# Lighted necklace box

**Who needs it and why**
- Jewellers hand over pendant necklaces in a gift box. They want the stone to show at the moment of opening, also in a dim room.
- The product is a small hinged jewelry box that lights the jewel when it is opened and goes dark when it is shut.

**What it holds**
- A chain up to 560 mm long with a 6 mm stone.
- Clear lined space when shut: at least 70 x 70 x 16 mm.

**Size and mass**
- Closed: at most 110 x 110 x 50 mm.
- Empty: at most 210 g.

**Look**
- Red-brown wood look outside, soft cream lining inside.
- No latch, button, hinge or screw visible from the front, open or shut.
- Rims meet to within 1 mm along the front and sides.

**Lid**
- Opens with at most 3 N at the front edge.
- Stays open by itself and stays shut by itself.
- Takes a 10 N push, in the opening direction, on the front edge of the fully open lid without lasting damage.

**Light**
- Centred within 15 mm of the middle of the floor.
- At least 5 hours from one set of batteries, which the owner can change.
- No drain when shut.

**Environment and safety**
- Homes and shops, 30 to 70 % relative humidity.
- If button or coin cells are used, UL 4200A applies: a child must not reach them, and access must need a tool.

**Volume, cost and maker**
- 50,000 a year.
- Factory cost: at most 5 US dollars.
- The maker is a jewellery-case workshop. There is money for small tools only, none for pieces as large as the box itself. Linings are fitted by hand.

The designer's answer:

The lid sets the hard problems. It must hold itself at both ends of its travel with nothing showing, and it must carry a lamp that knows when the box is open. The worst load is the 10 N push on the open lid, which a stop close to the hinge has to take on a very short lever.

**A wooden block, as light as it can be**

I make two halves, each 100 mm wide, 107 mm from front to back and 20 mm high. When shut, the folded hinge cloth and the lamp take nearly 15 mm of the length inside, and a box 100 mm long would leave only 64 mm between them. The brief allows 110 mm both ways, but with the same walls that adds about 22 cm³ of board, or 17 g, and takes the box past 210 g. Moulded halves would need the large moulds that are ruled out. Solid mahogany would look right, but the 5 dollar aim decides against it. I choose MDF, routed, sealed, printed with grain and lacquered.

The walls are 8.5 mm thick at the front and sides and 11 mm at the rear, where the hinge stands in a saw kerf. The rear wall leaves 4.9 mm of board in front of the kerf; an 8.5 mm wall would leave only 2.4 mm. Inside corners keep a 2 mm cutter radius. The lid is hollowed by a further 6 mm behind its lining panel. That removes 76 x 75 x 6 mm, or 26 g, without which the box would stand at about 225 g. The lamp's wires run in the same hollow.

**A lid that holds itself both ways**

Plain hinges with magnets would keep the lid shut, but nothing would hold it open: at 78 degrees its centre of mass is only about 1.5 mm behind the pin, so a touch would drop it. Stay arms would hold it, but they show. I use one hidden hinge with an over-centre spring.

Two 1 mm steel leaves are joined by a 2 mm stainless pin, 60 mm long. A C-shaped spring, 20 mm wide and 0.25 mm thick, hooks into a window in each leaf and pulls the windows together. Each window bears 3 mm in front of the pin and 6.5 mm below it, so the line of pull crosses the pin at 180 - 2 x atan(6.5/3) = 50 degrees. Below that angle the spring shuts the lid; well above it, it opens the lid.

Shut, it pulls 18 N on a 3 mm lever, or 54 N·mm. At 10 to 15 degrees the moment peaks near 63 N·mm, which is 0.6 N at the front edge, 104 mm away. The lid's weight adds 0.4 N, so opening takes about 1 N. At dead centre the pull is 41 N. On the 4.6 mm arm to the spring's back, that gives 41 x 4.6 / (20 x 0.25² / 6) = 910 MPa, so the strip is hardened to 47 HRC after forming.

The rear edges carry 4.5 mm bevels at 45 degrees. Shut, they form a 90 degree V; at 78 degrees 12 degrees of it remain, so wood never stops the opening lid. Steel does: each leaf has a tab 31 mm wide, and the two meet face to face behind the pin. They reach only 3.8 mm from it, which already brings their ends to the plane of the box's rear face. The push gives 10 x 104 = 1040 N·mm and the spring adds about 60, so the tabs see 290 N. At the bend into the leg, 4 mm from that force, a 31 x 1 mm section carries about 225 MPa. That is around the yield of mild steel, the price of a hidden stop, and too close for a push that must do no lasting damage. The leaves are therefore of HC340LA steel, which yields at 340 MPa or more.

The pin stands 0.25 mm proud of each rim. The rims then touch at the front and stay 0.5 mm apart at the rear, less 0.2 mm of lacquer. Without that room, anything binding 1.5 mm from the pin would show 69 times as large at the front edge.

**Light without a wire across the hinge**

One 3 V cell can't drive a 3 V white LED and leave any voltage for a resistor. Two CR2016 cells in series give 6 V, and a 330 ohm resistor on the board, which isn't drawn, sets (6 - 3) / 330 = 9 mA. They lie side by side on a board in the base, in a well that leaves 2.5 mm of floor. In the lid, they and their cover would add mass to the moving half.

A flexible wire over the hinge would bend at every opening, and I would still need a switch. Instead, plus goes through the sprung hinge, and minus through a switch inside the rear wall. A silvered brass pin stands 6 mm out of the lid's rim and dips into a pocket in the base. Shut, it clears a bronze strip by 1.4 mm. From 17 degrees it presses on the strip and wipes it.

The LED stands at the middle of the lid's front edge, tilted 35 degrees, so that the open lid aims it at the floor. The cells lie under an ABS cover, 79 x 49 x 1.5 mm, with a rib that keeps them in their clips. Two M2 countersunk screws hold it in brass inserts, and the floor pad hides it all. Plain screws would come away when undone, so each has a neck under the cover with an E-ring in it, 4.25 mm across. The ring can't pass the 2.4 mm hole: the screw stays in the cover and lifts it on its way out. A ribbon against the front wall lifts the pad.

**Lining by hand**

Velvet is wrapped over plain die-cut cards for the walls, and over card and foam for the floor and the lid panel. Rear cards close the hinge pockets, and a velvet strip 80 mm wide bridges them and hides the 60 mm hinge. Plain outlines keep the cutting dies cheap.

The leaves and the contact come from progressive dies, the spring is stamped, formed and hardened, and the cover needs a small two-plate mould. All of these are small tools. Inserts, screws and their rings, cells, clips, LED and ribbon are bought.

**Order of assembly**

The inserts go into the base, then the board with its clips and contact. The hinge is built loose: leaves, pin, then the spring, hooked on slack with the leaves swung past shut. It is pressed and glued into the base's kerf, and the lid, with its lamp and switch pin fitted, is pressed onto the other leg. Barbs hold both legs while the glue sets. Rear cards, hinge cover, wall liners and lid panel follow, then cells, the cover with its screws and rings already in it, floor pad and a felt sole.

**Check against the brief**

- Lined space: met in width and height, not yet shown in length. It is 80.6 x 85.4 x 18.3 mm. When shut, the hinge cloth folds up to about 7 mm into the rear and the lamp reaches nearly 8 mm into the front, which leaves about 71 mm between them. Slack in hand-laid cloth can take the 1 mm to spare, so the fold has to be measured, and the box lengthened if it is deeper.
- Chain and stone: met. In three turns the chain is 560 / (3 x 3.14) = 59 mm across, and the 6 mm stone has 18.3 mm of height.
- Closed size: met, 100 x 107 x 41.5 mm with the felt.
- Mass: to be weighed. My estimate is about 200 g, of which 146 g is MDF. A dense batch of board could use up the last 10 g.
- Wood look and cream lining: met, with printed grain and velvet.
- Nothing visible from the front: met. The knuckles can be seen from behind.
- Rims within 1 mm: met as drawn, 0.5 mm at worst. In damp air an extreme box may touch at the rear and gape at the front. The swelling has to be worked out against the 0.3 mm left there, the pin raised if that is too little, and boxes tested over the humidity range.
- Opening force: met, about 1 N.
- Stays open and shut: met. The stop angle will scatter, by my estimate from 74 to 81 degrees, which shows when boxes stand side by side. Upside down, the spring's 54 N·mm holds against about 45 from the lid's weight, so the margin is small. A strip 6 % too thin would use it up, as 54 x 0.94³ = 45, and so would hooks formed 0.08 mm too far out, as each is spread only 0.5 mm when shut. The spring needs more preload, or closer limits on both, before the thinnest strip is tried.
- 10 N push: missed in the wood. The steel tabs carry about 225 MPa of their 340, but the MDF beside the kerf is near its strength, so there is no reserve. How much deeper the leaves' legs must reach to relieve the MDF has to be worked out, and the push then tried.
- Beam: met, if a fixture sets the lamp's tilt within 3 degrees. With the tilt exact, the beam falls within 7 mm of the middle over the stop's scatter; each degree of error adds about 2 mm, and 15 mm is allowed.
- 5 hours: to be tested. Rated capacity gives 90 / 9 = 10 hours, but such small cells may yield only half at this drain, just the 5 asked. If they give less, the resistor must be larger. The owner can change them with a screwdriver.
- No drain when shut: met, the circuit is open.
- UL 4200A: to be tested. Access needs a screwdriver, and the screws are captive, as the standard asks: a 4.25 mm ring can't follow its screw through a 2.4 mm hole. Drop and probe tests are still to come.
- Volume: not shown. 50,000 a year is 200 boxes a day over 250 days, and the routing and lining times for that have to be worked out.
- Cost: not costed, which has to be done before release. MDF with printed grain, stamped steel leaves and plain die-cut linings serve it.

One more weak spot: the lid snaps open hard enough to rock a box that nobody holds. I expect it to stay upright, and that needs a trial.

The model that follows doesn't yet have the deeper hinge legs. They hold up its release, as the wood needs them for the strength you asked for.

design.py (build123d, millimetres) builds the pieces and their assembly, and ends with product, the parts list, where each made piece names the folder of its shop programs. Its other words: bodies: what moves as one, the first standing still; joins: how the copies of a body hold; joints: a tree, each at 0 in the pose drawn; holds_by: the pair that keeps a setting, or hand, or load; flexible: thin and springy; stops: copies that meet at the end of a range; springs: their two ends; cables: drawn only; order: each copy with the way it comes from, and how far; show: about six seconds of the product at work; slings: cloth or cord fast to two bodies; bends: pressed aside as the other moves; yearly: how many are made in a year; spec: the ratings, loads, sizes and flows of such a product; turn: leaves its place by turning.

FILE: design.py
"""Lighted pendant box: two routed shells, an over-centre spring hinge, an LED that the lid switches, a velvet lining."""
from math import cos, degrees, radians, sin, sqrt, tan

from build123d import *


# Shells. Each half and all that goes into it is drawn rim up, with z = 0 in the rim.
SIZE, LENGTH, HEIGHT, WALL = 100, 107, 20, 8.5  # the rear face is at y = SIZE / 2; the length leaves 70 mm between lamp and hinge cloth
MID = (SIZE - LENGTH) / 2  # the outline's middle, front to back
REAR_WALL = 11  # thicker under the hinge cover
CORNER, EASE, INNER_R = 1, 0.5, 2
EDGE_BEVEL, BASE_ANGLE, HINGE_BEVEL = 4, 30, 4.5
LID_ANGLE = 45  # the bevel round the lid's top
BASE_DEPTH, LID_DEPTH = 13, 10.5  # under the pads
OPEN = 78
SIDE, FRONT, REAR = SIZE / 2 - WALL, WALL + SIZE / 2 - LENGTH, SIZE / 2 - REAR_WALL
FELT, FELT_T = 92, 1

# Hinge
PIN_Y, PIN_Z = 47, 0.25  # the pin stands proud of both rims and their lacquer, so that they meet at the front and never bind at the rear
PIN_D, PIN_L, PIN_CHAMFER = 2, 60, 0.2
LEAF_T, LEAF_R, BASE_EYE, LID_EYE, CURL = 1, 0.5, PIN_D / 2, PIN_D / 2 + 0.05, 280
LEG_Y, LEG, RELIEF = 3, 12, 0.5  # the leg's front face and its foot, from the pin
KNUCKLE, END_PLAY = 6.5, 0.15
STOP_W, STOP_REACH = 31, 3.8  # the open stop: a tab on each leaf, which meet face to face behind the pin
WINDOW_W, WINDOW_H, HOOK = 9, 2.5, 6.5  # the spring's seat
BARB, BARB_X, BARB_Z, BARB_RISE = (2.5, 3), (14.5, 19.5), 9.5, 5  # lanced to both sides, they centre the leg and bite into the kerf
TAG, TAG_X, TAG_Z, TAG_RISE = (2, 3), 25, 7, 60  # solder tag
SAW_D, KERF_W, KERF_RUN = 32, LEAF_T + 0.2, 37  # 0.1 of glue on each face of the leg
SPRING_W, SPRING_T, SPRING_R, SPRING_ARM, HOOK_R, HOOK_ANGLE, HOOK_TIP = 20, 0.25, 1.5, 3, 1, 50, 0.4
HOOK_W, HOOK_NECK = WINDOW_W - 0.6, 1  # the arms taper to narrow hooks, which leaves the legs strong
PRELOAD = 0.95  # each hook is spread so far when open: the spring pulls 18 N shut and 41 N at dead centre, 50 degrees
SHUT = OPEN + round(degrees(2 * PIN_Z / (PIN_Y - SIZE / 2 + LENGTH)), 2)
KERF_Y, KERF_DEPTH = PIN_Y - LEG_Y + LEAF_T / 2, LEG - PIN_Z
SEAT = Vector(0, -LEG_Y, -HOOK).rotate(Axis.X, OPEN / 2)  # where the spring bears on the base leaf
BASE_EYES, LID_EYES = ([(-end, KNUCKLE - end), (end - KNUCKLE, end)] for end in (PIN_L / 2 - KNUCKLE - END_PLAY, PIN_L / 2))
STOP = (-STOP_W / 2, STOP_W / 2)

# Light: plus runs through the resistor and the sprung hinge to the LED, minus through the switch. No wire crosses the hinge.
SWITCH_ON = 17  # degrees open from which the lid's switch pin wipes the contact, inside the rear wall
SWITCH_X, SWITCH_Y, SWITCH_D, SWITCH_L, SWITCH_OUT, SWITCH_CHAMFER = 35.5, 43.7, 1.6, 18, 6, 0.3
CONTACT_W, CONTACT_T, CONTACT_R, CONTACT_FOOT, CONTACT_Y, CONTACT_TOP = 4, 0.3, 0.6, 6, 41.5, 3.5
TANG_W, TANG_SLIT = 0.8, 0.4  # between its two feet the contact has a tang, soldered through the board
GROOVE_W, GROOVE, SWITCH_REAR, SWITCH_SEAT, WIRE_D, SOLDER_D = 6, 1.2, 45, 5, 0.7, 1
BOARD_W, BOARD_L, BOARD_T, BOARD_R, BOARD_Y, CELL_X, CELL_Y, TERMINAL_Y = 60, 30, 0.8, 1.5, 19, 15, -3, 11.5
EAR_L, TONGUE_W = 7, GROOVE_W - 0.6  # the board's tongue carries the contact, and the switch pocket locates it
WELL_W, WELL_FRONT, WELL_REAR, WELL_DEPTH, SOLDER_ROOM = 62, -8.5, 35, 17.5, 0.5  # room to slide the cells out
HOLLOW_W, HOLLOW_FRONT, HOLLOW_DEPTH = 76, -40, 16.5  # the lid is hollowed behind its panel to make it light
CELL_D, CELL_T = 20, 1.6  # IEC 60086 CR2016
CLIP_W, CLIP_L, CLIP_T, CLIP_GAP, CLIP_FOOT, CLIP_PRESS = 21, 14, 0.2, 0.3, 3, 0.25
LED_D, LED_L, LED_Y, LED_Z, LED_AIM = 3, 5.3, -44.8, -5.8, 35
FLANGE_D, FLANGE_T, LEAD, LEAD_PITCH, LEAD_OUT, LEAD_TAIL = 3.8, 1, 0.5, 2.54, 3.4, 12  # T-1 lamp

# Cell cover: coin cells lie behind a door that needs a tool (UL 4200A)
DOOR_W, DOOR_L, DOOR_T, DOOR_R, DOOR_Y, DOOR_PLAY, SCREW_X = 79, 49, 1.5, 2, 13, 0.3, 36
RIB_L, RIB_T, RIB_H, RIB_Y = 54, 1, 2.8, -10  # the rib keeps the cells in their clips
SCREW_D, SCREW_L, SCREW_HOLE, HEAD_D, RECESS_D, RECESS_W = 2, 4, 2.4, 3.8, 2, 0.5  # ISO 7046 M2
NECK_D, RING_D, RING_T, RING_ROOM, RING_POCKET = 1.5, 4.25, 0.4, 0.5, 5.5  # an E-ring in each screw's neck keeps it in the cover
INSERT_D, INSERT_L, INSERT_HOLE, GRIP = 3, 3, 3.5, 0.1  # holes in the MDF are drilled GRIP under size

# Lining
CLOTH, LINER_DROP, COVER_W = 0.3, 0.2, 80
LINER_CARD, CARD_L, REAR_CARD_L, LAMP_W, LAMP_Z = 0.6, 78, 2 * (SIDE - INNER_R), 5, 6
PAD_CARD, PAD_FOAM, PAD_TURN, PAD_GRIP = 1, 1, 15, 0.25  # the pile is squeezed by PAD_GRIP a side
TAB_W, TAB_T, TAB_UNDER, TAB_UP = 12, 0.2, 14, 11  # a ribbon against the front wall lifts the floor pad
LINER, COVER_R = LINER_CARD + 2 * CLOTH, PIN_Y - REAR + LINER_CARD
PAD_FRONT, PAD_REAR = FRONT + LINER, REAR - LINER_CARD - CLOTH + PAD_GRIP
CORE_W, CORE_L, CORE_R = 2 * (SIDE - LINER + PAD_GRIP - CLOTH), PAD_REAR - PAD_FRONT - 2 * CLOTH, INNER_R - LINER - CLOTH
PAD_T = PAD_CARD + PAD_FOAM + 2 * CLOTH
BASE_CARD, LID_CARD = ((CARD_L, depth - LINER_DROP - CLOTH, LINER_CARD, CORE_R) for depth in (BASE_DEPTH, LID_DEPTH))
BASE_REAR_CARD, LID_REAR_CARD = ((REAR_CARD_L, *card[1:]) for card in (BASE_CARD, LID_CARD))

# Pockets: middle x, width, front y, rear y, depth
RECESS = (0, PIN_L + 1, PIN_Y - LEG_Y - 1, SIZE / 2 + 3, 2.5)
SPRING_POCKET = (0, SPRING_W + 4, REAR - 3, KERF_Y, HOOK + 2)
HOOK_POCKET = (0, HOOK_W + 3, PIN_Y - GROOVE_W, PIN_Y, HOOK + 2)
GROOVE_FRONT = WELL_REAR - EAR_L - 2


def pockets(depth, groove):
    return {"cavity": (0, 2 * SIDE, FRONT, REAR, depth), "hinge recess": RECESS, "spring pocket": SPRING_POCKET,
            "hook pocket": HOOK_POCKET, "tag groove": (TAG_X, GROOVE_W, GROOVE_FRONT, KERF_Y, groove)}


BASE_POCKETS = pockets(BASE_DEPTH, WELL_DEPTH + SOLDER_ROOM) | {
    "cover rebate": (0, DOOR_W + 2 * DOOR_PLAY, DOOR_Y - DOOR_L / 2 - DOOR_PLAY, DOOR_Y + DOOR_L / 2 + DOOR_PLAY, BASE_DEPTH + DOOR_T),
    "cell well": (0, WELL_W, WELL_FRONT, WELL_REAR, WELL_DEPTH),
    "ear pocket": (GROOVE_W / 2 - SWITCH_X, 2 * GROOVE_W, GROOVE_FRONT, WELL_REAR, WELL_DEPTH),
    "switch pocket": (-SWITCH_X, GROOVE_W, GROOVE_FRONT, SWITCH_REAR, WELL_DEPTH),
    **{f"ring pocket {n}": (x, RING_POCKET, DOOR_Y - RING_POCKET / 2, DOOR_Y + RING_POCKET / 2, BASE_DEPTH + DOOR_T + RING_ROOM)
       for n, x in ((1, -SCREW_X), (2, SCREW_X))}}
LID_POCKETS = pockets(LID_DEPTH, HOLLOW_DEPTH) | {
    "hollow": (0, HOLLOW_W, HOLLOW_FRONT, WELL_REAR, HOLLOW_DEPTH), "lamp channel": (0, GROOVE_W, FRONT, HOLLOW_FRONT + 4, HOLLOW_DEPTH),
    "switch seat": (SWITCH_X, GROOVE_W, WELL_REAR, SWITCH_REAR, SWITCH_SEAT),
    "wire groove": (SWITCH_X, GROOVE_W, GROOVE_FRONT, REAR + GROOVE, HOLLOW_DEPTH)}

# Flat-bottomed holes: diameter, top and floor below the rim, places
BASE_HOLES = (INSERT_D - GRIP, BASE_DEPTH + DOOR_T + RING_ROOM, BASE_DEPTH + DOOR_T + INSERT_HOLE, [(-SCREW_X, DOOR_Y), (SCREW_X, DOOR_Y)])
LID_HOLES = (SWITCH_D - GRIP, SWITCH_SEAT, SWITCH_L - SWITCH_OUT, [(SWITCH_X, SWITCH_Y)])

# Bent strips: straight lengths, and (angle, inside radius) for each bend
SPRING_HALF = [-SEAT.Z - PRELOAD - SPRING_R, (90, SPRING_R), SPRING_ARM, (HOOK_ANGLE, HOOK_R), HOOK_TIP]
CONTACT = [CONTACT_FOOT - CONTACT_T - CONTACT_R, (90, CONTACT_R), WELL_DEPTH - BOARD_T + CONTACT_TOP - CONTACT_T - CONTACT_R]
TANG_ROOT, TANG_AT = CONTACT_T + CONTACT_R + TANG_SLIT, (-SWITCH_X, CONTACT_Y - CONTACT_T / 2 - BOARD_Y)
COVER = [BASE_DEPTH + PIN_Z, (-OPEN, COVER_R), LID_DEPTH + PIN_Z]
STANDING, HANGING = (Align.CENTER, Align.CENTER, Align.MIN), (Align.CENTER, Align.CENTER, Align.MAX)


def leaf_strips(eye):
    """A leaf's section between the knuckles, through a knuckle, and through the stop tab, whose face lies halfway between the open leaves."""
    leg, fold, flange, half = LEG - eye - LEAF_T - LEAF_R, (-90, LEAF_R), LEG_Y - LEAF_T - LEAF_R, radians(OPEN / 2)
    setback = (LEAF_R + LEAF_T) * tan(half / 2)
    stop = [flange + eye / tan(half) - setback, (-OPEN / 2, LEAF_R), STOP_REACH - eye / sin(half) - setback]
    return [leg - RELIEF], [leg, fold, flange, (CURL, eye)], [leg, fold, *stop]


# Lances in each leg: (width, length), x, root below the pin, degrees toward the front
LANCES = [(TAG, TAG_X, TAG_Z, TAG_RISE), *[(BARB, side * x, BARB_Z, rise) for side in (-1, 1) for x, rise in zip(BARB_X, (BARB_RISE, -BARB_RISE))]]


def kerf_rise(x):
    """How far the kerf's floor has risen at x. A leaf's corners touch it there, and that centres the leaf."""
    return SAW_D / 2 - sqrt((SAW_D / 2) ** 2 - (abs(x) - KERF_RUN / 2) ** 2)


def strip(plane, start, heading, thickness, moves):
    """The section of a bent strip, along its middle line."""
    with BuildSketch(plane) as section:
        with BuildLine():
            at, way = Vector(start), Vector(1, 0).rotate(Axis.Z, heading)
            for move in moves:
                edge = JernArc(at, way, move[1] + thickness / 2, move[0]) if isinstance(move, tuple) else Line(at, at + way * move)
                at, way = edge @ 1, edge % 1
        trace(line_width=thickness)
    return section.sketch


def shell(edge_angle, hollows, holes):
    with BuildPart() as part:
        with BuildSketch():
            with Locations((0, MID)):
                RectangleRounded(SIZE, LENGTH, CORNER)
        extrude(amount=-HEIGHT)
        fillet(part.edges().group_by(Axis.Z)[-1], EASE)
        for z in (-HEIGHT, 0):  # the outer bevel, mitred at the corners
            with BuildSketch(Plane.XY.offset(z)):
                spread = 2 * (z + HEIGHT - EDGE_BEVEL) * tan(radians(edge_angle))
                with Locations((0, MID)):
                    Rectangle(SIZE + spread, LENGTH + spread)
        loft(ruled=True, mode=Mode.INTERSECT)
        with BuildSketch(Plane.YZ):
            with Locations((SIZE / 2, 0)):
                RegularPolygon(HINGE_BEVEL, 4)
        extrude(amount=SIZE / 2, both=True, mode=Mode.SUBTRACT)
        for x, width, front, rear, depth in hollows.values():
            with BuildSketch():
                with Locations((x, (front + rear) / 2)):
                    RectangleRounded(width, rear - front, INNER_R)
            extrude(amount=-depth, mode=Mode.SUBTRACT)
        diameter, _, depth, places = holes
        with Locations(*places):
            Hole(diameter / 2, depth)
        with BuildSketch(Plane.XZ.offset(-KERF_Y)):
            with Locations((0, SAW_D / 2 - KERF_DEPTH)):
                SlotCenterToCenter(KERF_RUN, SAW_D)
        extrude(amount=KERF_W / 2, both=True, mode=Mode.SUBTRACT)
    return part.part


def make_base():
    return shell(BASE_ANGLE, BASE_POCKETS, BASE_HOLES)


def make_lid():
    return shell(LID_ANGLE, LID_POCKETS, LID_HOLES)


def leaf(eye, eyes):
    end = PIN_L / 2
    with BuildPart() as part:
        for moves, spans in zip(leaf_strips(eye), ([(-end, end)], eyes, [STOP])):
            for left, right in spans:
                extrude(strip(Plane.YZ.offset(left), (LEAF_T / 2 - LEG_Y, -LEG), 90, LEAF_T, moves), right - left, dir=(1, 0, 0))
        with BuildSketch(Plane.XZ.offset(LEG_Y)):
            with Locations((0, -HOOK)):
                Rectangle(WINDOW_W, WINDOW_H, align=(Align.CENTER, Align.MAX))
            for side in (-1, 1):
                Polygon(*[(side * KERF_RUN / 2, -LEG), (side * end, -LEG), (side * end, kerf_rise(end) - LEG)][::side], align=None)
        extrude(amount=-LEAF_T, mode=Mode.SUBTRACT)
        for (width, length), x, root, rise in LANCES:
            with Locations((x, LEAF_T / 2 - LEG_Y, -root)):
                Box(width, LEAF_T, length, align=STANDING, mode=Mode.SUBTRACT)
                Box(width, LEAF_T, length, rotation=(rise, 0, 0), align=STANDING)
                Cylinder(LEAF_T / 2, width, rotation=(0, 90, 0))
    return part.part


def make_base_leaf():
    return leaf(BASE_EYE, BASE_EYES)


def make_lid_leaf():
    return leaf(LID_EYE, LID_EYES)


def rod(diameter, length, edge):
    with BuildPart() as part:
        Cylinder(diameter / 2, length, rotation=(0, 90, 0))
        chamfer(part.edges().filter_by(GeomType.CIRCLE), edge)
    return part.part


def make_pin():
    return rod(PIN_D, PIN_L, PIN_CHAMFER)


def make_switch_pin():
    return rod(SWITCH_D, SWITCH_L, SWITCH_CHAMFER)


def make_spring():
    """Drawn free: its hooks bear in the window of each leaf and pull them together."""
    with BuildPart() as part:
        extrude(strip(Plane.YZ, (SEAT.Y - SPRING_ARM - SPRING_R - SPRING_T / 2, 0), -90, SPRING_T, SPRING_HALF), SPRING_W / 2, both=True)
        with BuildSketch():
            Polygon((SPRING_W / 2, SEAT.Y - SPRING_ARM), (SPRING_W / 2, LEG), (HOOK_W / 2, LEG), (HOOK_W / 2, SEAT.Y - HOOK_NECK), align=None)
            mirror(about=Plane.YZ)
        extrude(amount=-LEG, mode=Mode.SUBTRACT)
        mirror(about=Plane.XY)
    return part.part


def make_contact():
    """Drawn free: the open lid's switch pin bends it forward by 0.9, and by 1.4 on its way."""
    with BuildPart() as part:
        extrude(strip(Plane.YZ, (-CONTACT_FOOT, CONTACT_T / 2), 0, CONTACT_T, CONTACT), CONTACT_W / 2, both=True)
        Box(TANG_W + 2 * TANG_SLIT, 2 * CONTACT_FOOT, 2 * TANG_ROOT, mode=Mode.SUBTRACT)
        with Locations((0, -CONTACT_T / 2, TANG_ROOT)):
            Box(TANG_W, CONTACT_T, TANG_ROOT + BOARD_T, align=HANGING)
    return part.part


def make_board():
    x, y, left, end = BOARD_W / 2, BOARD_L / 2, -SWITCH_X - TONGUE_W / 2, SWITCH_REAR - BOARD_Y
    with BuildPart() as part:
        with BuildSketch() as outline:
            Polygon((-x, -y), (x, -y), (x, y), (left + TONGUE_W, y), (left + TONGUE_W, end), (left, end), (left, y - EAR_L), (-x, y - EAR_L), align=None)
            fillet(outline.vertices(), BOARD_R)
            with Locations(TANG_AT, (TAG_X, TERMINAL_Y)):
                Circle(SOLDER_D / 2, mode=Mode.SUBTRACT)
        extrude(amount=BOARD_T)
    return part.part


def make_cell_cover():
    with BuildPart() as part:
        add(sheet(DOOR_W, DOOR_L, DOOR_T, DOOR_R))
        with Locations((0, RIB_Y)):
            Box(RIB_L, RIB_T, RIB_H, align=HANGING)
        with Locations((-SCREW_X, 0, DOOR_T), (SCREW_X, 0, DOOR_T)):
            CounterSinkHole(SCREW_HOLE / 2, HEAD_D / 2, counter_sink_angle=90)
    return part.part


def make_screw():
    with BuildPart() as part:
        Cylinder(SCREW_D / 2, SCREW_L, align=HANGING)
        Cone(SCREW_D / 2, HEAD_D / 2, (HEAD_D - SCREW_D) / 2, align=HANGING)
        with Locations((0, 0, -DOOR_T)):  # the neck, just under the cover
            Cylinder(SCREW_D, RING_ROOM, align=HANGING, mode=Mode.SUBTRACT)
            Cylinder(NECK_D / 2, RING_ROOM, align=HANGING)
        for turn in (0, 90):
            Box(RECESS_D, RECESS_W, RECESS_W, rotation=(0, 0, turn), align=HANGING, mode=Mode.SUBTRACT)
    return part.part


def make_ring():
    """Drawn sprung open, as it slides on to the screw's neck."""
    with BuildPart() as part:
        with BuildSketch():
            Circle(RING_D / 2)
            with Locations((0, -RING_D / 2)):
                SlotCenterToCenter(RING_D, NECK_D, rotation=90, mode=Mode.SUBTRACT)
        extrude(amount=-RING_T)
    return part.part


def make_insert():
    with BuildPart() as part:
        Cylinder(INSERT_D / 2, INSERT_L, align=HANGING)
        Hole(SCREW_D / 2)
    return part.part


def make_cell():
    with BuildPart() as part:
        Cylinder(CELL_D / 2, CELL_T, align=STANDING)
        chamfer(part.edges().filter_by(GeomType.CIRCLE), CLIP_GAP)
    return part.part


def make_clip():
    roof = CELL_T + CLIP_GAP
    with BuildPart() as part:
        with BuildSketch():
            Rectangle(CLIP_W + 2 * CLIP_FOOT, CLIP_FOOT + 1)
        extrude(amount=CLIP_T)
        with BuildSketch():
            with Locations((0, CLIP_W / 2 - CLIP_L / 2)):
                Rectangle(CLIP_W, CLIP_L)
        extrude(amount=roof + CLIP_T)
        Box(CLIP_W - 2 * CLIP_T, CLIP_W - 2 * CLIP_T, 2 * roof, mode=Mode.SUBTRACT)
        with Locations((0, CLIP_W / 2, 0)):  # the back stop stays clear of the tracks
            Box(CLIP_W, CLIP_W / 2, 2 * CLIP_GAP, mode=Mode.SUBTRACT)
        with Locations((0, 0, roof)):  # the dimple presses on the cell's plus face
            Cone(1, 2, CLIP_GAP + CLIP_PRESS, align=HANGING)
    return part.part


def make_led():
    """Flat-topped lamp, with its leads bent down the front wall and along the lid's channel."""
    aim, r = radians(LED_AIM), LEAD / 2
    drop = HOLLOW_DEPTH + LED_Z - LEAD_OUT * sin(aim) - LEAD * cos(aim) - LEAD - r
    with BuildPart() as part:
        with Locations(Rot(LED_AIM - 90, 0, 0)):
            Cylinder(FLANGE_D / 2, FLANGE_T, align=STANDING)
            Cylinder(LED_D / 2, LED_L, align=STANDING)
        for x in (-LEAD_PITCH / 2, LEAD_PITCH / 2):
            extrude(strip(Plane.YZ.offset(x), (0, 0), 180 + LED_AIM, LEAD, [LEAD_OUT, (90 - LED_AIM, r), drop, (90, r), LEAD_TAIL]), r, both=True)
    return part.part


def liner_form(depth, inset, lamp):
    """A wall liner along the front and both sides, less an inset all round."""
    with BuildPart() as part:
        with BuildSketch(Plane.XY.offset(-depth)):
            with Locations((0, FRONT + inset)):
                RectangleRounded(2 * (SIDE - inset), REAR - FRONT - 2 * inset, INNER_R - inset, align=(Align.CENTER, Align.MIN))
            face = LINER - inset
            with Locations((0, FRONT + face)):
                RectangleRounded(2 * (SIDE - face), SIZE, INNER_R - face, align=(Align.CENTER, Align.MIN), mode=Mode.SUBTRACT)
        extrude(amount=depth - LINER_DROP - inset)
        if lamp:
            with Locations((0, FRONT, inset - LAMP_Z)):
                Box(LAMP_W + 2 * inset, 4 * LINER, depth, align=HANGING, mode=Mode.SUBTRACT)
    return part.part


def liner(depth, lamp):
    """Velvet drawn over both faces and the top edge of three cards."""
    with BuildPart() as part:
        add(liner_form(depth, 0, lamp))
        add(liner_form(depth, CLOTH, lamp), mode=Mode.SUBTRACT)
    return part.part


def make_base_liner():
    return liner(BASE_DEPTH, lamp=False)


def make_lid_liner():
    return liner(LID_DEPTH, lamp=True)


def sheet(width, length, thickness, radius):
    with BuildPart() as part:
        with BuildSketch():
            RectangleRounded(width, length, radius)
        extrude(amount=thickness)
    return part.part


def make_base_card():
    return sheet(*BASE_CARD)


def make_lid_card():
    return sheet(*LID_CARD)


def make_base_rear_card():
    return sheet(*BASE_REAR_CARD)


def make_lid_rear_card():
    return sheet(*LID_REAR_CARD)


def make_lamp_card():
    with BuildPart() as part:
        add(make_lid_card())
        with Locations((0, -LID_CARD[1] / 2)):
            Box(LAMP_W + 2 * CLOTH, 2 * (LID_DEPTH - LAMP_Z + CLOTH), 2 * LINER, mode=Mode.SUBTRACT)
    return part.part


def make_pad_card():
    return sheet(CORE_W, CORE_L, PAD_CARD, CORE_R)


def make_pad_foam():
    return sheet(CORE_W, CORE_L, PAD_FOAM, CORE_R)

def make_felt():
    return sheet(FELT, FELT + LENGTH - SIZE, FELT_T, INNER_R)


def make_pad_cover():
    """Velvet wrapped round foam and card, and turned in on the back."""
    with BuildPart() as part:
        add(sheet(CORE_W + 2 * CLOTH, CORE_L + 2 * CLOTH, PAD_T, CORE_R + CLOTH))
        fillet(part.edges().filter_by(Plane.XY), CLOTH)
        with Locations((0, 0, CLOTH)):
            add(sheet(CORE_W, CORE_L, PAD_CARD + PAD_FOAM, CORE_R), mode=Mode.SUBTRACT)
        Box(CORE_W - 2 * PAD_TURN, CORE_L - 2 * PAD_TURN, PAD_T, mode=Mode.SUBTRACT)
    return part.part


def make_hinge_cover():
    with BuildPart() as part:
        extrude(strip(Plane.YZ, (-COVER_R - CLOTH / 2, -COVER[0]), 90, CLOTH, COVER), COVER_W / 2, both=True)
    return part.part


def make_pull_tab():
    with BuildPart() as part:
        extrude(strip(Plane.YZ, (TAB_UNDER, TAB_T / 2), 180, TAB_T, [TAB_UNDER - 1.5 * TAB_T, (-90, TAB_T), TAB_UP]), TAB_W / 2, both=True)
    return part.part


BASE = Pos(0, 0, FELT_T + HEIGHT)
PIN = BASE * Pos(0, PIN_Y, PIN_Z)
LID_PIN = PIN * Rot(-OPEN, 0, 0) * Rot(0, 180, 0)
LID = LID_PIN * Pos(0, -PIN_Y, -PIN_Z)
SPRING = PIN * Rot(-OPEN / 2, 0, 0)
BOARD = BASE * Pos(0, BOARD_Y, -WELL_DEPTH)
DOOR = BASE * Pos(0, DOOR_Y, -BASE_DEPTH - DOOR_T)
PADS = [half * Pos(0, (PAD_FRONT + PAD_REAR) / 2, -depth) for half, depth in ((BASE, BASE_DEPTH), (LID, LID_DEPTH))]

WALLS = [Pos(x, y) * Rot(0, 0, turn) * Rot(90, 0, 0) for x, y, turn in (
    (0, FRONT + CLOTH, 180), (CLOTH - SIDE, (FRONT + REAR) / 2, 90), (SIDE - CLOTH, (FRONT + REAR) / 2, -90), (0, REAR, 0))]
BASE_WALLS, LID_WALLS = ([half * Pos(0, 0, card[1] / 2 - depth) * wall for wall in WALLS]
                         for half, card, depth in ((BASE, BASE_CARD, BASE_DEPTH), (LID, LID_CARD, LID_DEPTH)))
CELLS = [BOARD * Pos(x, CELL_Y, BOARD_T) for x in (CELL_X, -CELL_X)]

if __name__ == "__main__":
    pad_card, pad_foam, pad_cover, cell, clip = make_pad_card(), make_pad_foam(), make_pad_cover(), make_cell(), make_clip()
    assembly = Compound(children=[
        BASE * make_base(),  # Base-1
        LID * make_lid(),  # Lid-1
        Pos(0, MID) * make_felt(),  # Felt-1
        PIN * make_base_leaf(),  # Base leaf-1
        LID_PIN * make_lid_leaf(),  # Lid leaf-1
        PIN * make_pin(),  # Hinge pin-1
        SPRING * make_spring(),  # C-spring-1
        BASE * Pos(-SWITCH_X, CONTACT_Y, BOARD_T - WELL_DEPTH) * make_contact(),  # Switch contact-1
        LID * Pos(SWITCH_X, SWITCH_Y, SWITCH_OUT - SWITCH_L / 2) * Rot(0, 90, 0) * make_switch_pin(),  # Switch pin-1
        BOARD * make_board(),  # Circuit board-1
        *[place * clip for place in CELLS],  # Cell clip
        *[place * cell for place in CELLS],  # Coin cell
        DOOR * make_cell_cover(),  # Cell cover-1
        *[DOOR * Pos(x, 0, -RING_ROOM) * make_insert() for x in (-SCREW_X, SCREW_X)],  # Insert
        *[DOOR * Pos(x, 0, DOOR_T) * make_screw() for x in (-SCREW_X, SCREW_X)],  # Cover screw
        *[DOOR * Pos(x, 0, (RING_T - RING_ROOM) / 2) * make_ring() for x in (-SCREW_X, SCREW_X)],  # Screw ring
        LID * Pos(0, LED_Y, LED_Z) * make_led(),  # LED-1
        BASE * make_base_liner(),  # Base liner-1
        *[place * make_base_card() for place in BASE_WALLS[:3]],  # Base card
        BASE_WALLS[3] * make_base_rear_card(),  # Base rear card-1
        LID * make_lid_liner(),  # Lid liner-1
        *[place * make_lid_card() for place in LID_WALLS[1:3]],  # Lid card
        LID_WALLS[0] * make_lamp_card(),  # Lamp card-1
        LID_WALLS[3] * make_lid_rear_card(),  # Lid rear card-1
        PIN * make_hinge_cover(),  # Hinge cover-1
        *[place * pad_cover for place in PADS],  # Pad cover
        *[place * Pos(0, 0, CLOTH) * pad_card for place in PADS],  # Pad card
        *[place * Pos(0, 0, CLOTH + PAD_CARD) * pad_foam for place in PADS],  # Pad foam
        BASE * Pos(0, PAD_FRONT, -BASE_DEPTH) * make_pull_tab(),  # Pull tab-1
    ])


def at(place, x, y, z):
    return [round(v, 3) for v in (place * Pos(x, y, z)).position]


def way(place, x, y, z):
    return at(Rot(*place.orientation), x, y, z)


def wire(colour, *points):
    return {"d": WIRE_D, "finish": colour + " plastic",
            "through": [["lid" if place is LID else "base", at(place, *point), way(place, *heading)] for place, point, heading in points]}


def made(name, material, finish, **more):
    return {name: {"folder": name.lower().replace(" ", "_").replace("-", "_"), "material": material, "finish": finish, **more}}


def thread(male, top, bottom):
    return [{"male": male, "d": SCREW_D, "pitch": 0.4, "from": [0, 0, top], "to": [0, 0, bottom]}]


WOOD, CREAM, UP, OUT = "#96403c mahogany", "#efe8da fabric", [0, 0, 1], way(LID, 0, 0, 1)
DOWN, RISER, LID_RUN = [0, 0, -1], REAR + GROOVE / 2, WIRE_D - HOLLOW_DEPTH
CARDS = {"Base": ["Base card-1", "Base card-2", "Base card-3"], "Lid": ["Lid card-1", "Lid card-2", "Lamp card-1"]}
TAIL = (LED_Y + LEAD_TAIL - LEAD_OUT, LEAD - HOLLOW_DEPTH)
TAG_END = (TAG_X, KERF_Y - TAG[1] * sin(radians(TAG_RISE)), PIN_Z - TAG_Z + TAG[1] * cos(radians(TAG_RISE)))

product = {
    "name": "Lighted pendant box",
    "yearly": 50000,
    "pieces": {
        **made("Base", "MDF", WOOD), **made("Lid", "MDF", WOOD),  # the grain is printed between ground coat and lacquer
        **made("Felt", "felt", "black"),
        **made("Base leaf", "steel HC340LA", "nickel"), **made("Lid leaf", "steel HC340LA", "nickel"),
        **made("Hinge pin", "stainless spring steel 301", "stainless steel"),
        **made("C-spring", "spring steel", "blackened steel", flexible=True),
        **made("Switch contact", "phosphor bronze", "silver", flexible=True), **made("Switch pin", "brass C260", "silver"),
        **made("Circuit board", "FR4", "green"), **made("Cell cover", "ABS", "black plastic"),
        # The fabric is paper-backed velvet; card and foam are plain cream stock with no pile
        **made("Base liner", "fabric", CREAM), **made("Base card", "card", CREAM), **made("Base rear card", "card", CREAM),
        **made("Lid liner", "fabric", CREAM), **made("Lid card", "card", CREAM), **made("Lid rear card", "card", CREAM),
        **made("Lamp card", "card", CREAM), **made("Hinge cover", "fabric", CREAM),
        **made("Pad cover", "fabric", CREAM), **made("Pad card", "card", CREAM), **made("Pad foam", "foam", CREAM),
        "Pull tab": {"bought": "satin ribbon 12 x 0.2, hot-cut to length", "material": "fabric", "finish": CREAM},
        "Cover screw": {"bought": "cross-recessed countersunk screw M2 x 4, ISO 7046, necked to 1.5 mm for its ring", "finish": "zinc steel",
                        "threads": thread(True, -DOOR_T - RING_ROOM, -SCREW_L)},
        "Screw ring": {"bought": "E-ring for a 1.5 mm neck, 4.25 x 0.4", "material": "spring steel", "finish": "blackened steel"},
        "Insert": {"bought": "knurled brass press-in insert for wood, M2 x 3", "material": "brass C360", "finish": "brass",
                   "threads": thread(False, 0, -INSERT_L)},
        "Cell clip": {"bought": "surface-mount retainer clip for a CR2016 cell", "material": "phosphor bronze", "finish": "nickel", "flexible": True},
        "Coin cell": {"bought": "coin cell CR2016 3 V 90 mAh", "finish": "stainless steel", "grams": 1.8},
        "LED": {"bought": "white LED 3 mm flat top 3 V 20 mA", "finish": "clear", "grams": 0.2}},
    "bodies": {"base": ["Base-1"],
               "lid": ["Lid-1", "Lid leaf-1", "Switch pin-1", "LED-1", "Lid liner-1", *CARDS["Lid"], "Lid rear card-1",
                       "Pad cover-2", "Pad card-2", "Pad foam-2"]},
    "joins": [
        *[[a + "-1", b + "-1", "glue"] for a, b in (
            ("Felt", "Base"), ("Base leaf", "Base"), ("Lid leaf", "Lid"), ("Circuit board", "Base"), ("LED", "Lid"),
            ("Base liner", "Base"), ("Lid liner", "Lid"), ("Base rear card", "Base"), ("Lid rear card", "Lid"),
            ("Hinge cover", "Base rear card"), ("Hinge cover", "Lid rear card"), ("Pull tab", "Pad cover"))],
        *[[card, half + " liner-1", "glue"] for half in CARDS for card in CARDS[half]],
        *[[f"{a}-{n}", f"{b}-{n}", how] for n in (1, 2) for a, b, how in (
            ("Pad foam", "Pad card", "glue"), ("Pad cover", "Pad card", "glue"), ("Coin cell", "Cell clip", "clamp"),
            ("Screw ring", "Cover screw", "press"))],
        *[[part, "Circuit board-1", "solder"] for part in ("Cell clip-1", "Cell clip-2", "Switch contact-1")],
        *[[a, b + "-1", "press"] for a, b in (  # the leaves hold by their barbs as well as by the glue
            ("Base leaf-1", "Base"), ("Lid leaf-1", "Lid"), ("Insert-1", "Base"), ("Insert-2", "Base"), ("Switch pin-1", "Lid"))],
        ["Hinge pin-1", "Base leaf-1", "crimp"],  # the eyes are drawn at the pin's size, and squeezed shut once it is in
        ["Pad cover-1", "Base-1", "rests"],  # also wedged between the liners by its pile
        ["Pad cover-2", "Lid-1", "glue"]],
    "joints": [{"name": "lid", "type": "hinge", "on": "base", "moves": "lid", "at": at(PIN, 0, 0, 0), "axis": [-1, 0, 0],
                "range": [-SHUT, 0], "holds_by": ["C-spring-1", "Lid leaf-1"]}],
    "stops": [{"joint": "lid", "at": 0, "between": ["Lid leaf-1", "Base leaf-1"]}, {"joint": "lid", "at": -SHUT, "between": ["Lid-1", "Base-1"]}],
    "springs": [{"copy": "C-spring-1", "from": ["base", at(PIN, 0, -LEG_Y, -HOOK)], "to": ["lid", at(LID_PIN, 0, -LEG_Y, -HOOK)]}],
    "slings": [["Hinge cover-1", "base", "lid"]],
    "bends": [["Switch contact-1", "Switch pin-1"]],  # the switch
    "cables": [  # insulated 30 AWG stranded wires, soldered to the tags and the switch pin before these go into the wood
        wire("red",  # resistor to base leaf
             (BASE, (TAG_X, BOARD_Y + TERMINAL_Y, BOARD_T - WELL_DEPTH), (0, 1, 0.5)),
             (BASE, (TAG_X, REAR, 2 - WELL_DEPTH), (0, 1, 0.5)), (BASE, TAG_END, UP)),
        wire("red",  # lid leaf to anode
             (LID, TAG_END, DOWN), (LID, (TAG_X, RISER, -LID_DEPTH - 2), (0, -1, -1)),
             (LID, (TAG_X, WELL_REAR, LID_RUN), (0, -1, 0)), (LID, (-LEAD_PITCH / 2, *TAIL), (0, -1, 0))),
        wire("black",  # cathode to switch pin
             (LID, (LEAD_PITCH / 2, *TAIL), (0, 1, 0)), (LID, (SWITCH_X, WELL_REAR, LID_RUN), (0, 1, 0)),
             (LID, (SWITCH_X, RISER, -LID_DEPTH - 2), UP), (LID, (SWITCH_X, RISER, -SWITCH_SEAT), UP),
             (LID, (SWITCH_X, SWITCH_Y - SWITCH_D / 2, WIRE_D - SWITCH_SEAT), (0, 1, 0)))],
    "order": [
        {"put": ["Base-1"]},
        {"put": ["Insert-1", "Insert-2"], "from": UP, "travel": 20},
        {"group": "board", "steps": [{"put": ["Circuit board-1"]}, {"put": ["Cell clip-1", "Cell clip-2", "Switch contact-1"], "from": UP, "travel": 10}]},
        {"put": ["@board"], "from": UP, "travel": 25},
        {"group": "hinge", "steps": [
            {"put": ["Base leaf-1"]}, {"put": ["Lid leaf-1"], "from": UP, "travel": 15},
            {"put": ["Hinge pin-1"], "from": [1, 0, 0], "travel": PIN_L + 5},
            # The spring is hooked on slack, with the leaves swung past shut; it then holds the loose hinge on its stop
            {"put": ["C-spring-1"], "from": way(SPRING, 0, -1, 0), "travel": 15}]},
        {"put": ["@hinge"], "from": UP, "travel": 15},
        {"group": "lid", "steps": [{"put": ["Lid-1"]}, {"put": ["Switch pin-1", "LED-1"], "from": OUT, "travel": 20}]},
        {"put": ["@lid"], "from": way(LID, 0, 0, -1), "travel": 15},
        {"put": ["Base rear card-1"], "from": UP, "travel": 16}, {"put": ["Lid rear card-1"], "from": OUT, "travel": 16},
        # The velvet of liners and pads is wrapped round the card, and not slid over it
        *[{"group": half + " liner", "steps": [{"put": [half + " liner-1"]}, {"put": CARDS[half], "from": under, "travel": 16}]}
          for half, under in (("Base", DOWN), ("Lid", way(LID, 0, 0, -1)))],
        {"put": ["Hinge cover-1"], "from": way(SPRING, 0, -1, 0), "travel": 40},
        {"put": ["@Base liner"], "from": UP, "travel": 16}, {"put": ["@Lid liner"], "from": OUT, "travel": 16},
        *[{"group": f"pad {n}", "steps": [{"put": [f"Pad card-{n}"]}, {"put": [f"Pad foam-{n}"], "from": out, "travel": 10},
                                          {"put": [f"Pad cover-{n}"], "from": out, "travel": 10}, *more]}
          for n, out, more in ((1, UP, [{"put": ["Pull tab-1"], "from": DOWN, "travel": 15}]), (2, OUT, []))],
        {"put": ["@pad 2"], "turn": {"at": at(LID, 0, FRONT + LINER, PAD_T - LID_DEPTH), "axis": way(LID, 1, 0, 0), "angle": 15},
         "path": [way(LID, 0, 8, 3), way(LID, 0, 0, 20)]},
        {"put": ["Coin cell-1", "Coin cell-2"], "path": [[0, -CLIP_L, 0], [0, 0, 20]]},
        {"group": "cell cover", "steps": [
            {"put": ["Cell cover-1"]}, {"put": ["Cover screw-1", "Cover screw-2"], "from": UP, "travel": 20},
            {"put": ["Screw ring-1", "Screw ring-2"], "from": [0, 1, 0], "travel": 30}]},
        {"put": ["@cell cover"], "from": UP, "travel": 20},
        {"put": ["@pad 1"], "from": UP, "travel": 16},
        {"put": ["Felt-1"], "from": DOWN, "travel": 10}],
    "show": [{"light": True, "seconds": 1}, {"move": {"lid": SWITCH_ON - OPEN}, "seconds": 1.1}, {"light": False, "seconds": 0.1},
             {"move": {"lid": -SHUT}, "seconds": 0.4}, {"light": False, "seconds": 0.5}, {"move": {"lid": SWITCH_ON - OPEN}, "seconds": 0.5},
             {"light": True, "seconds": 0.1}, {"move": {"lid": 0}, "seconds": 1.1}, {"light": True, "seconds": 1.2}],
    "spec": {"volts": 6, "watts": 0.05, "run_hours": 5, "loads": [{"joint": "lid", "newtons": 10}]},
}
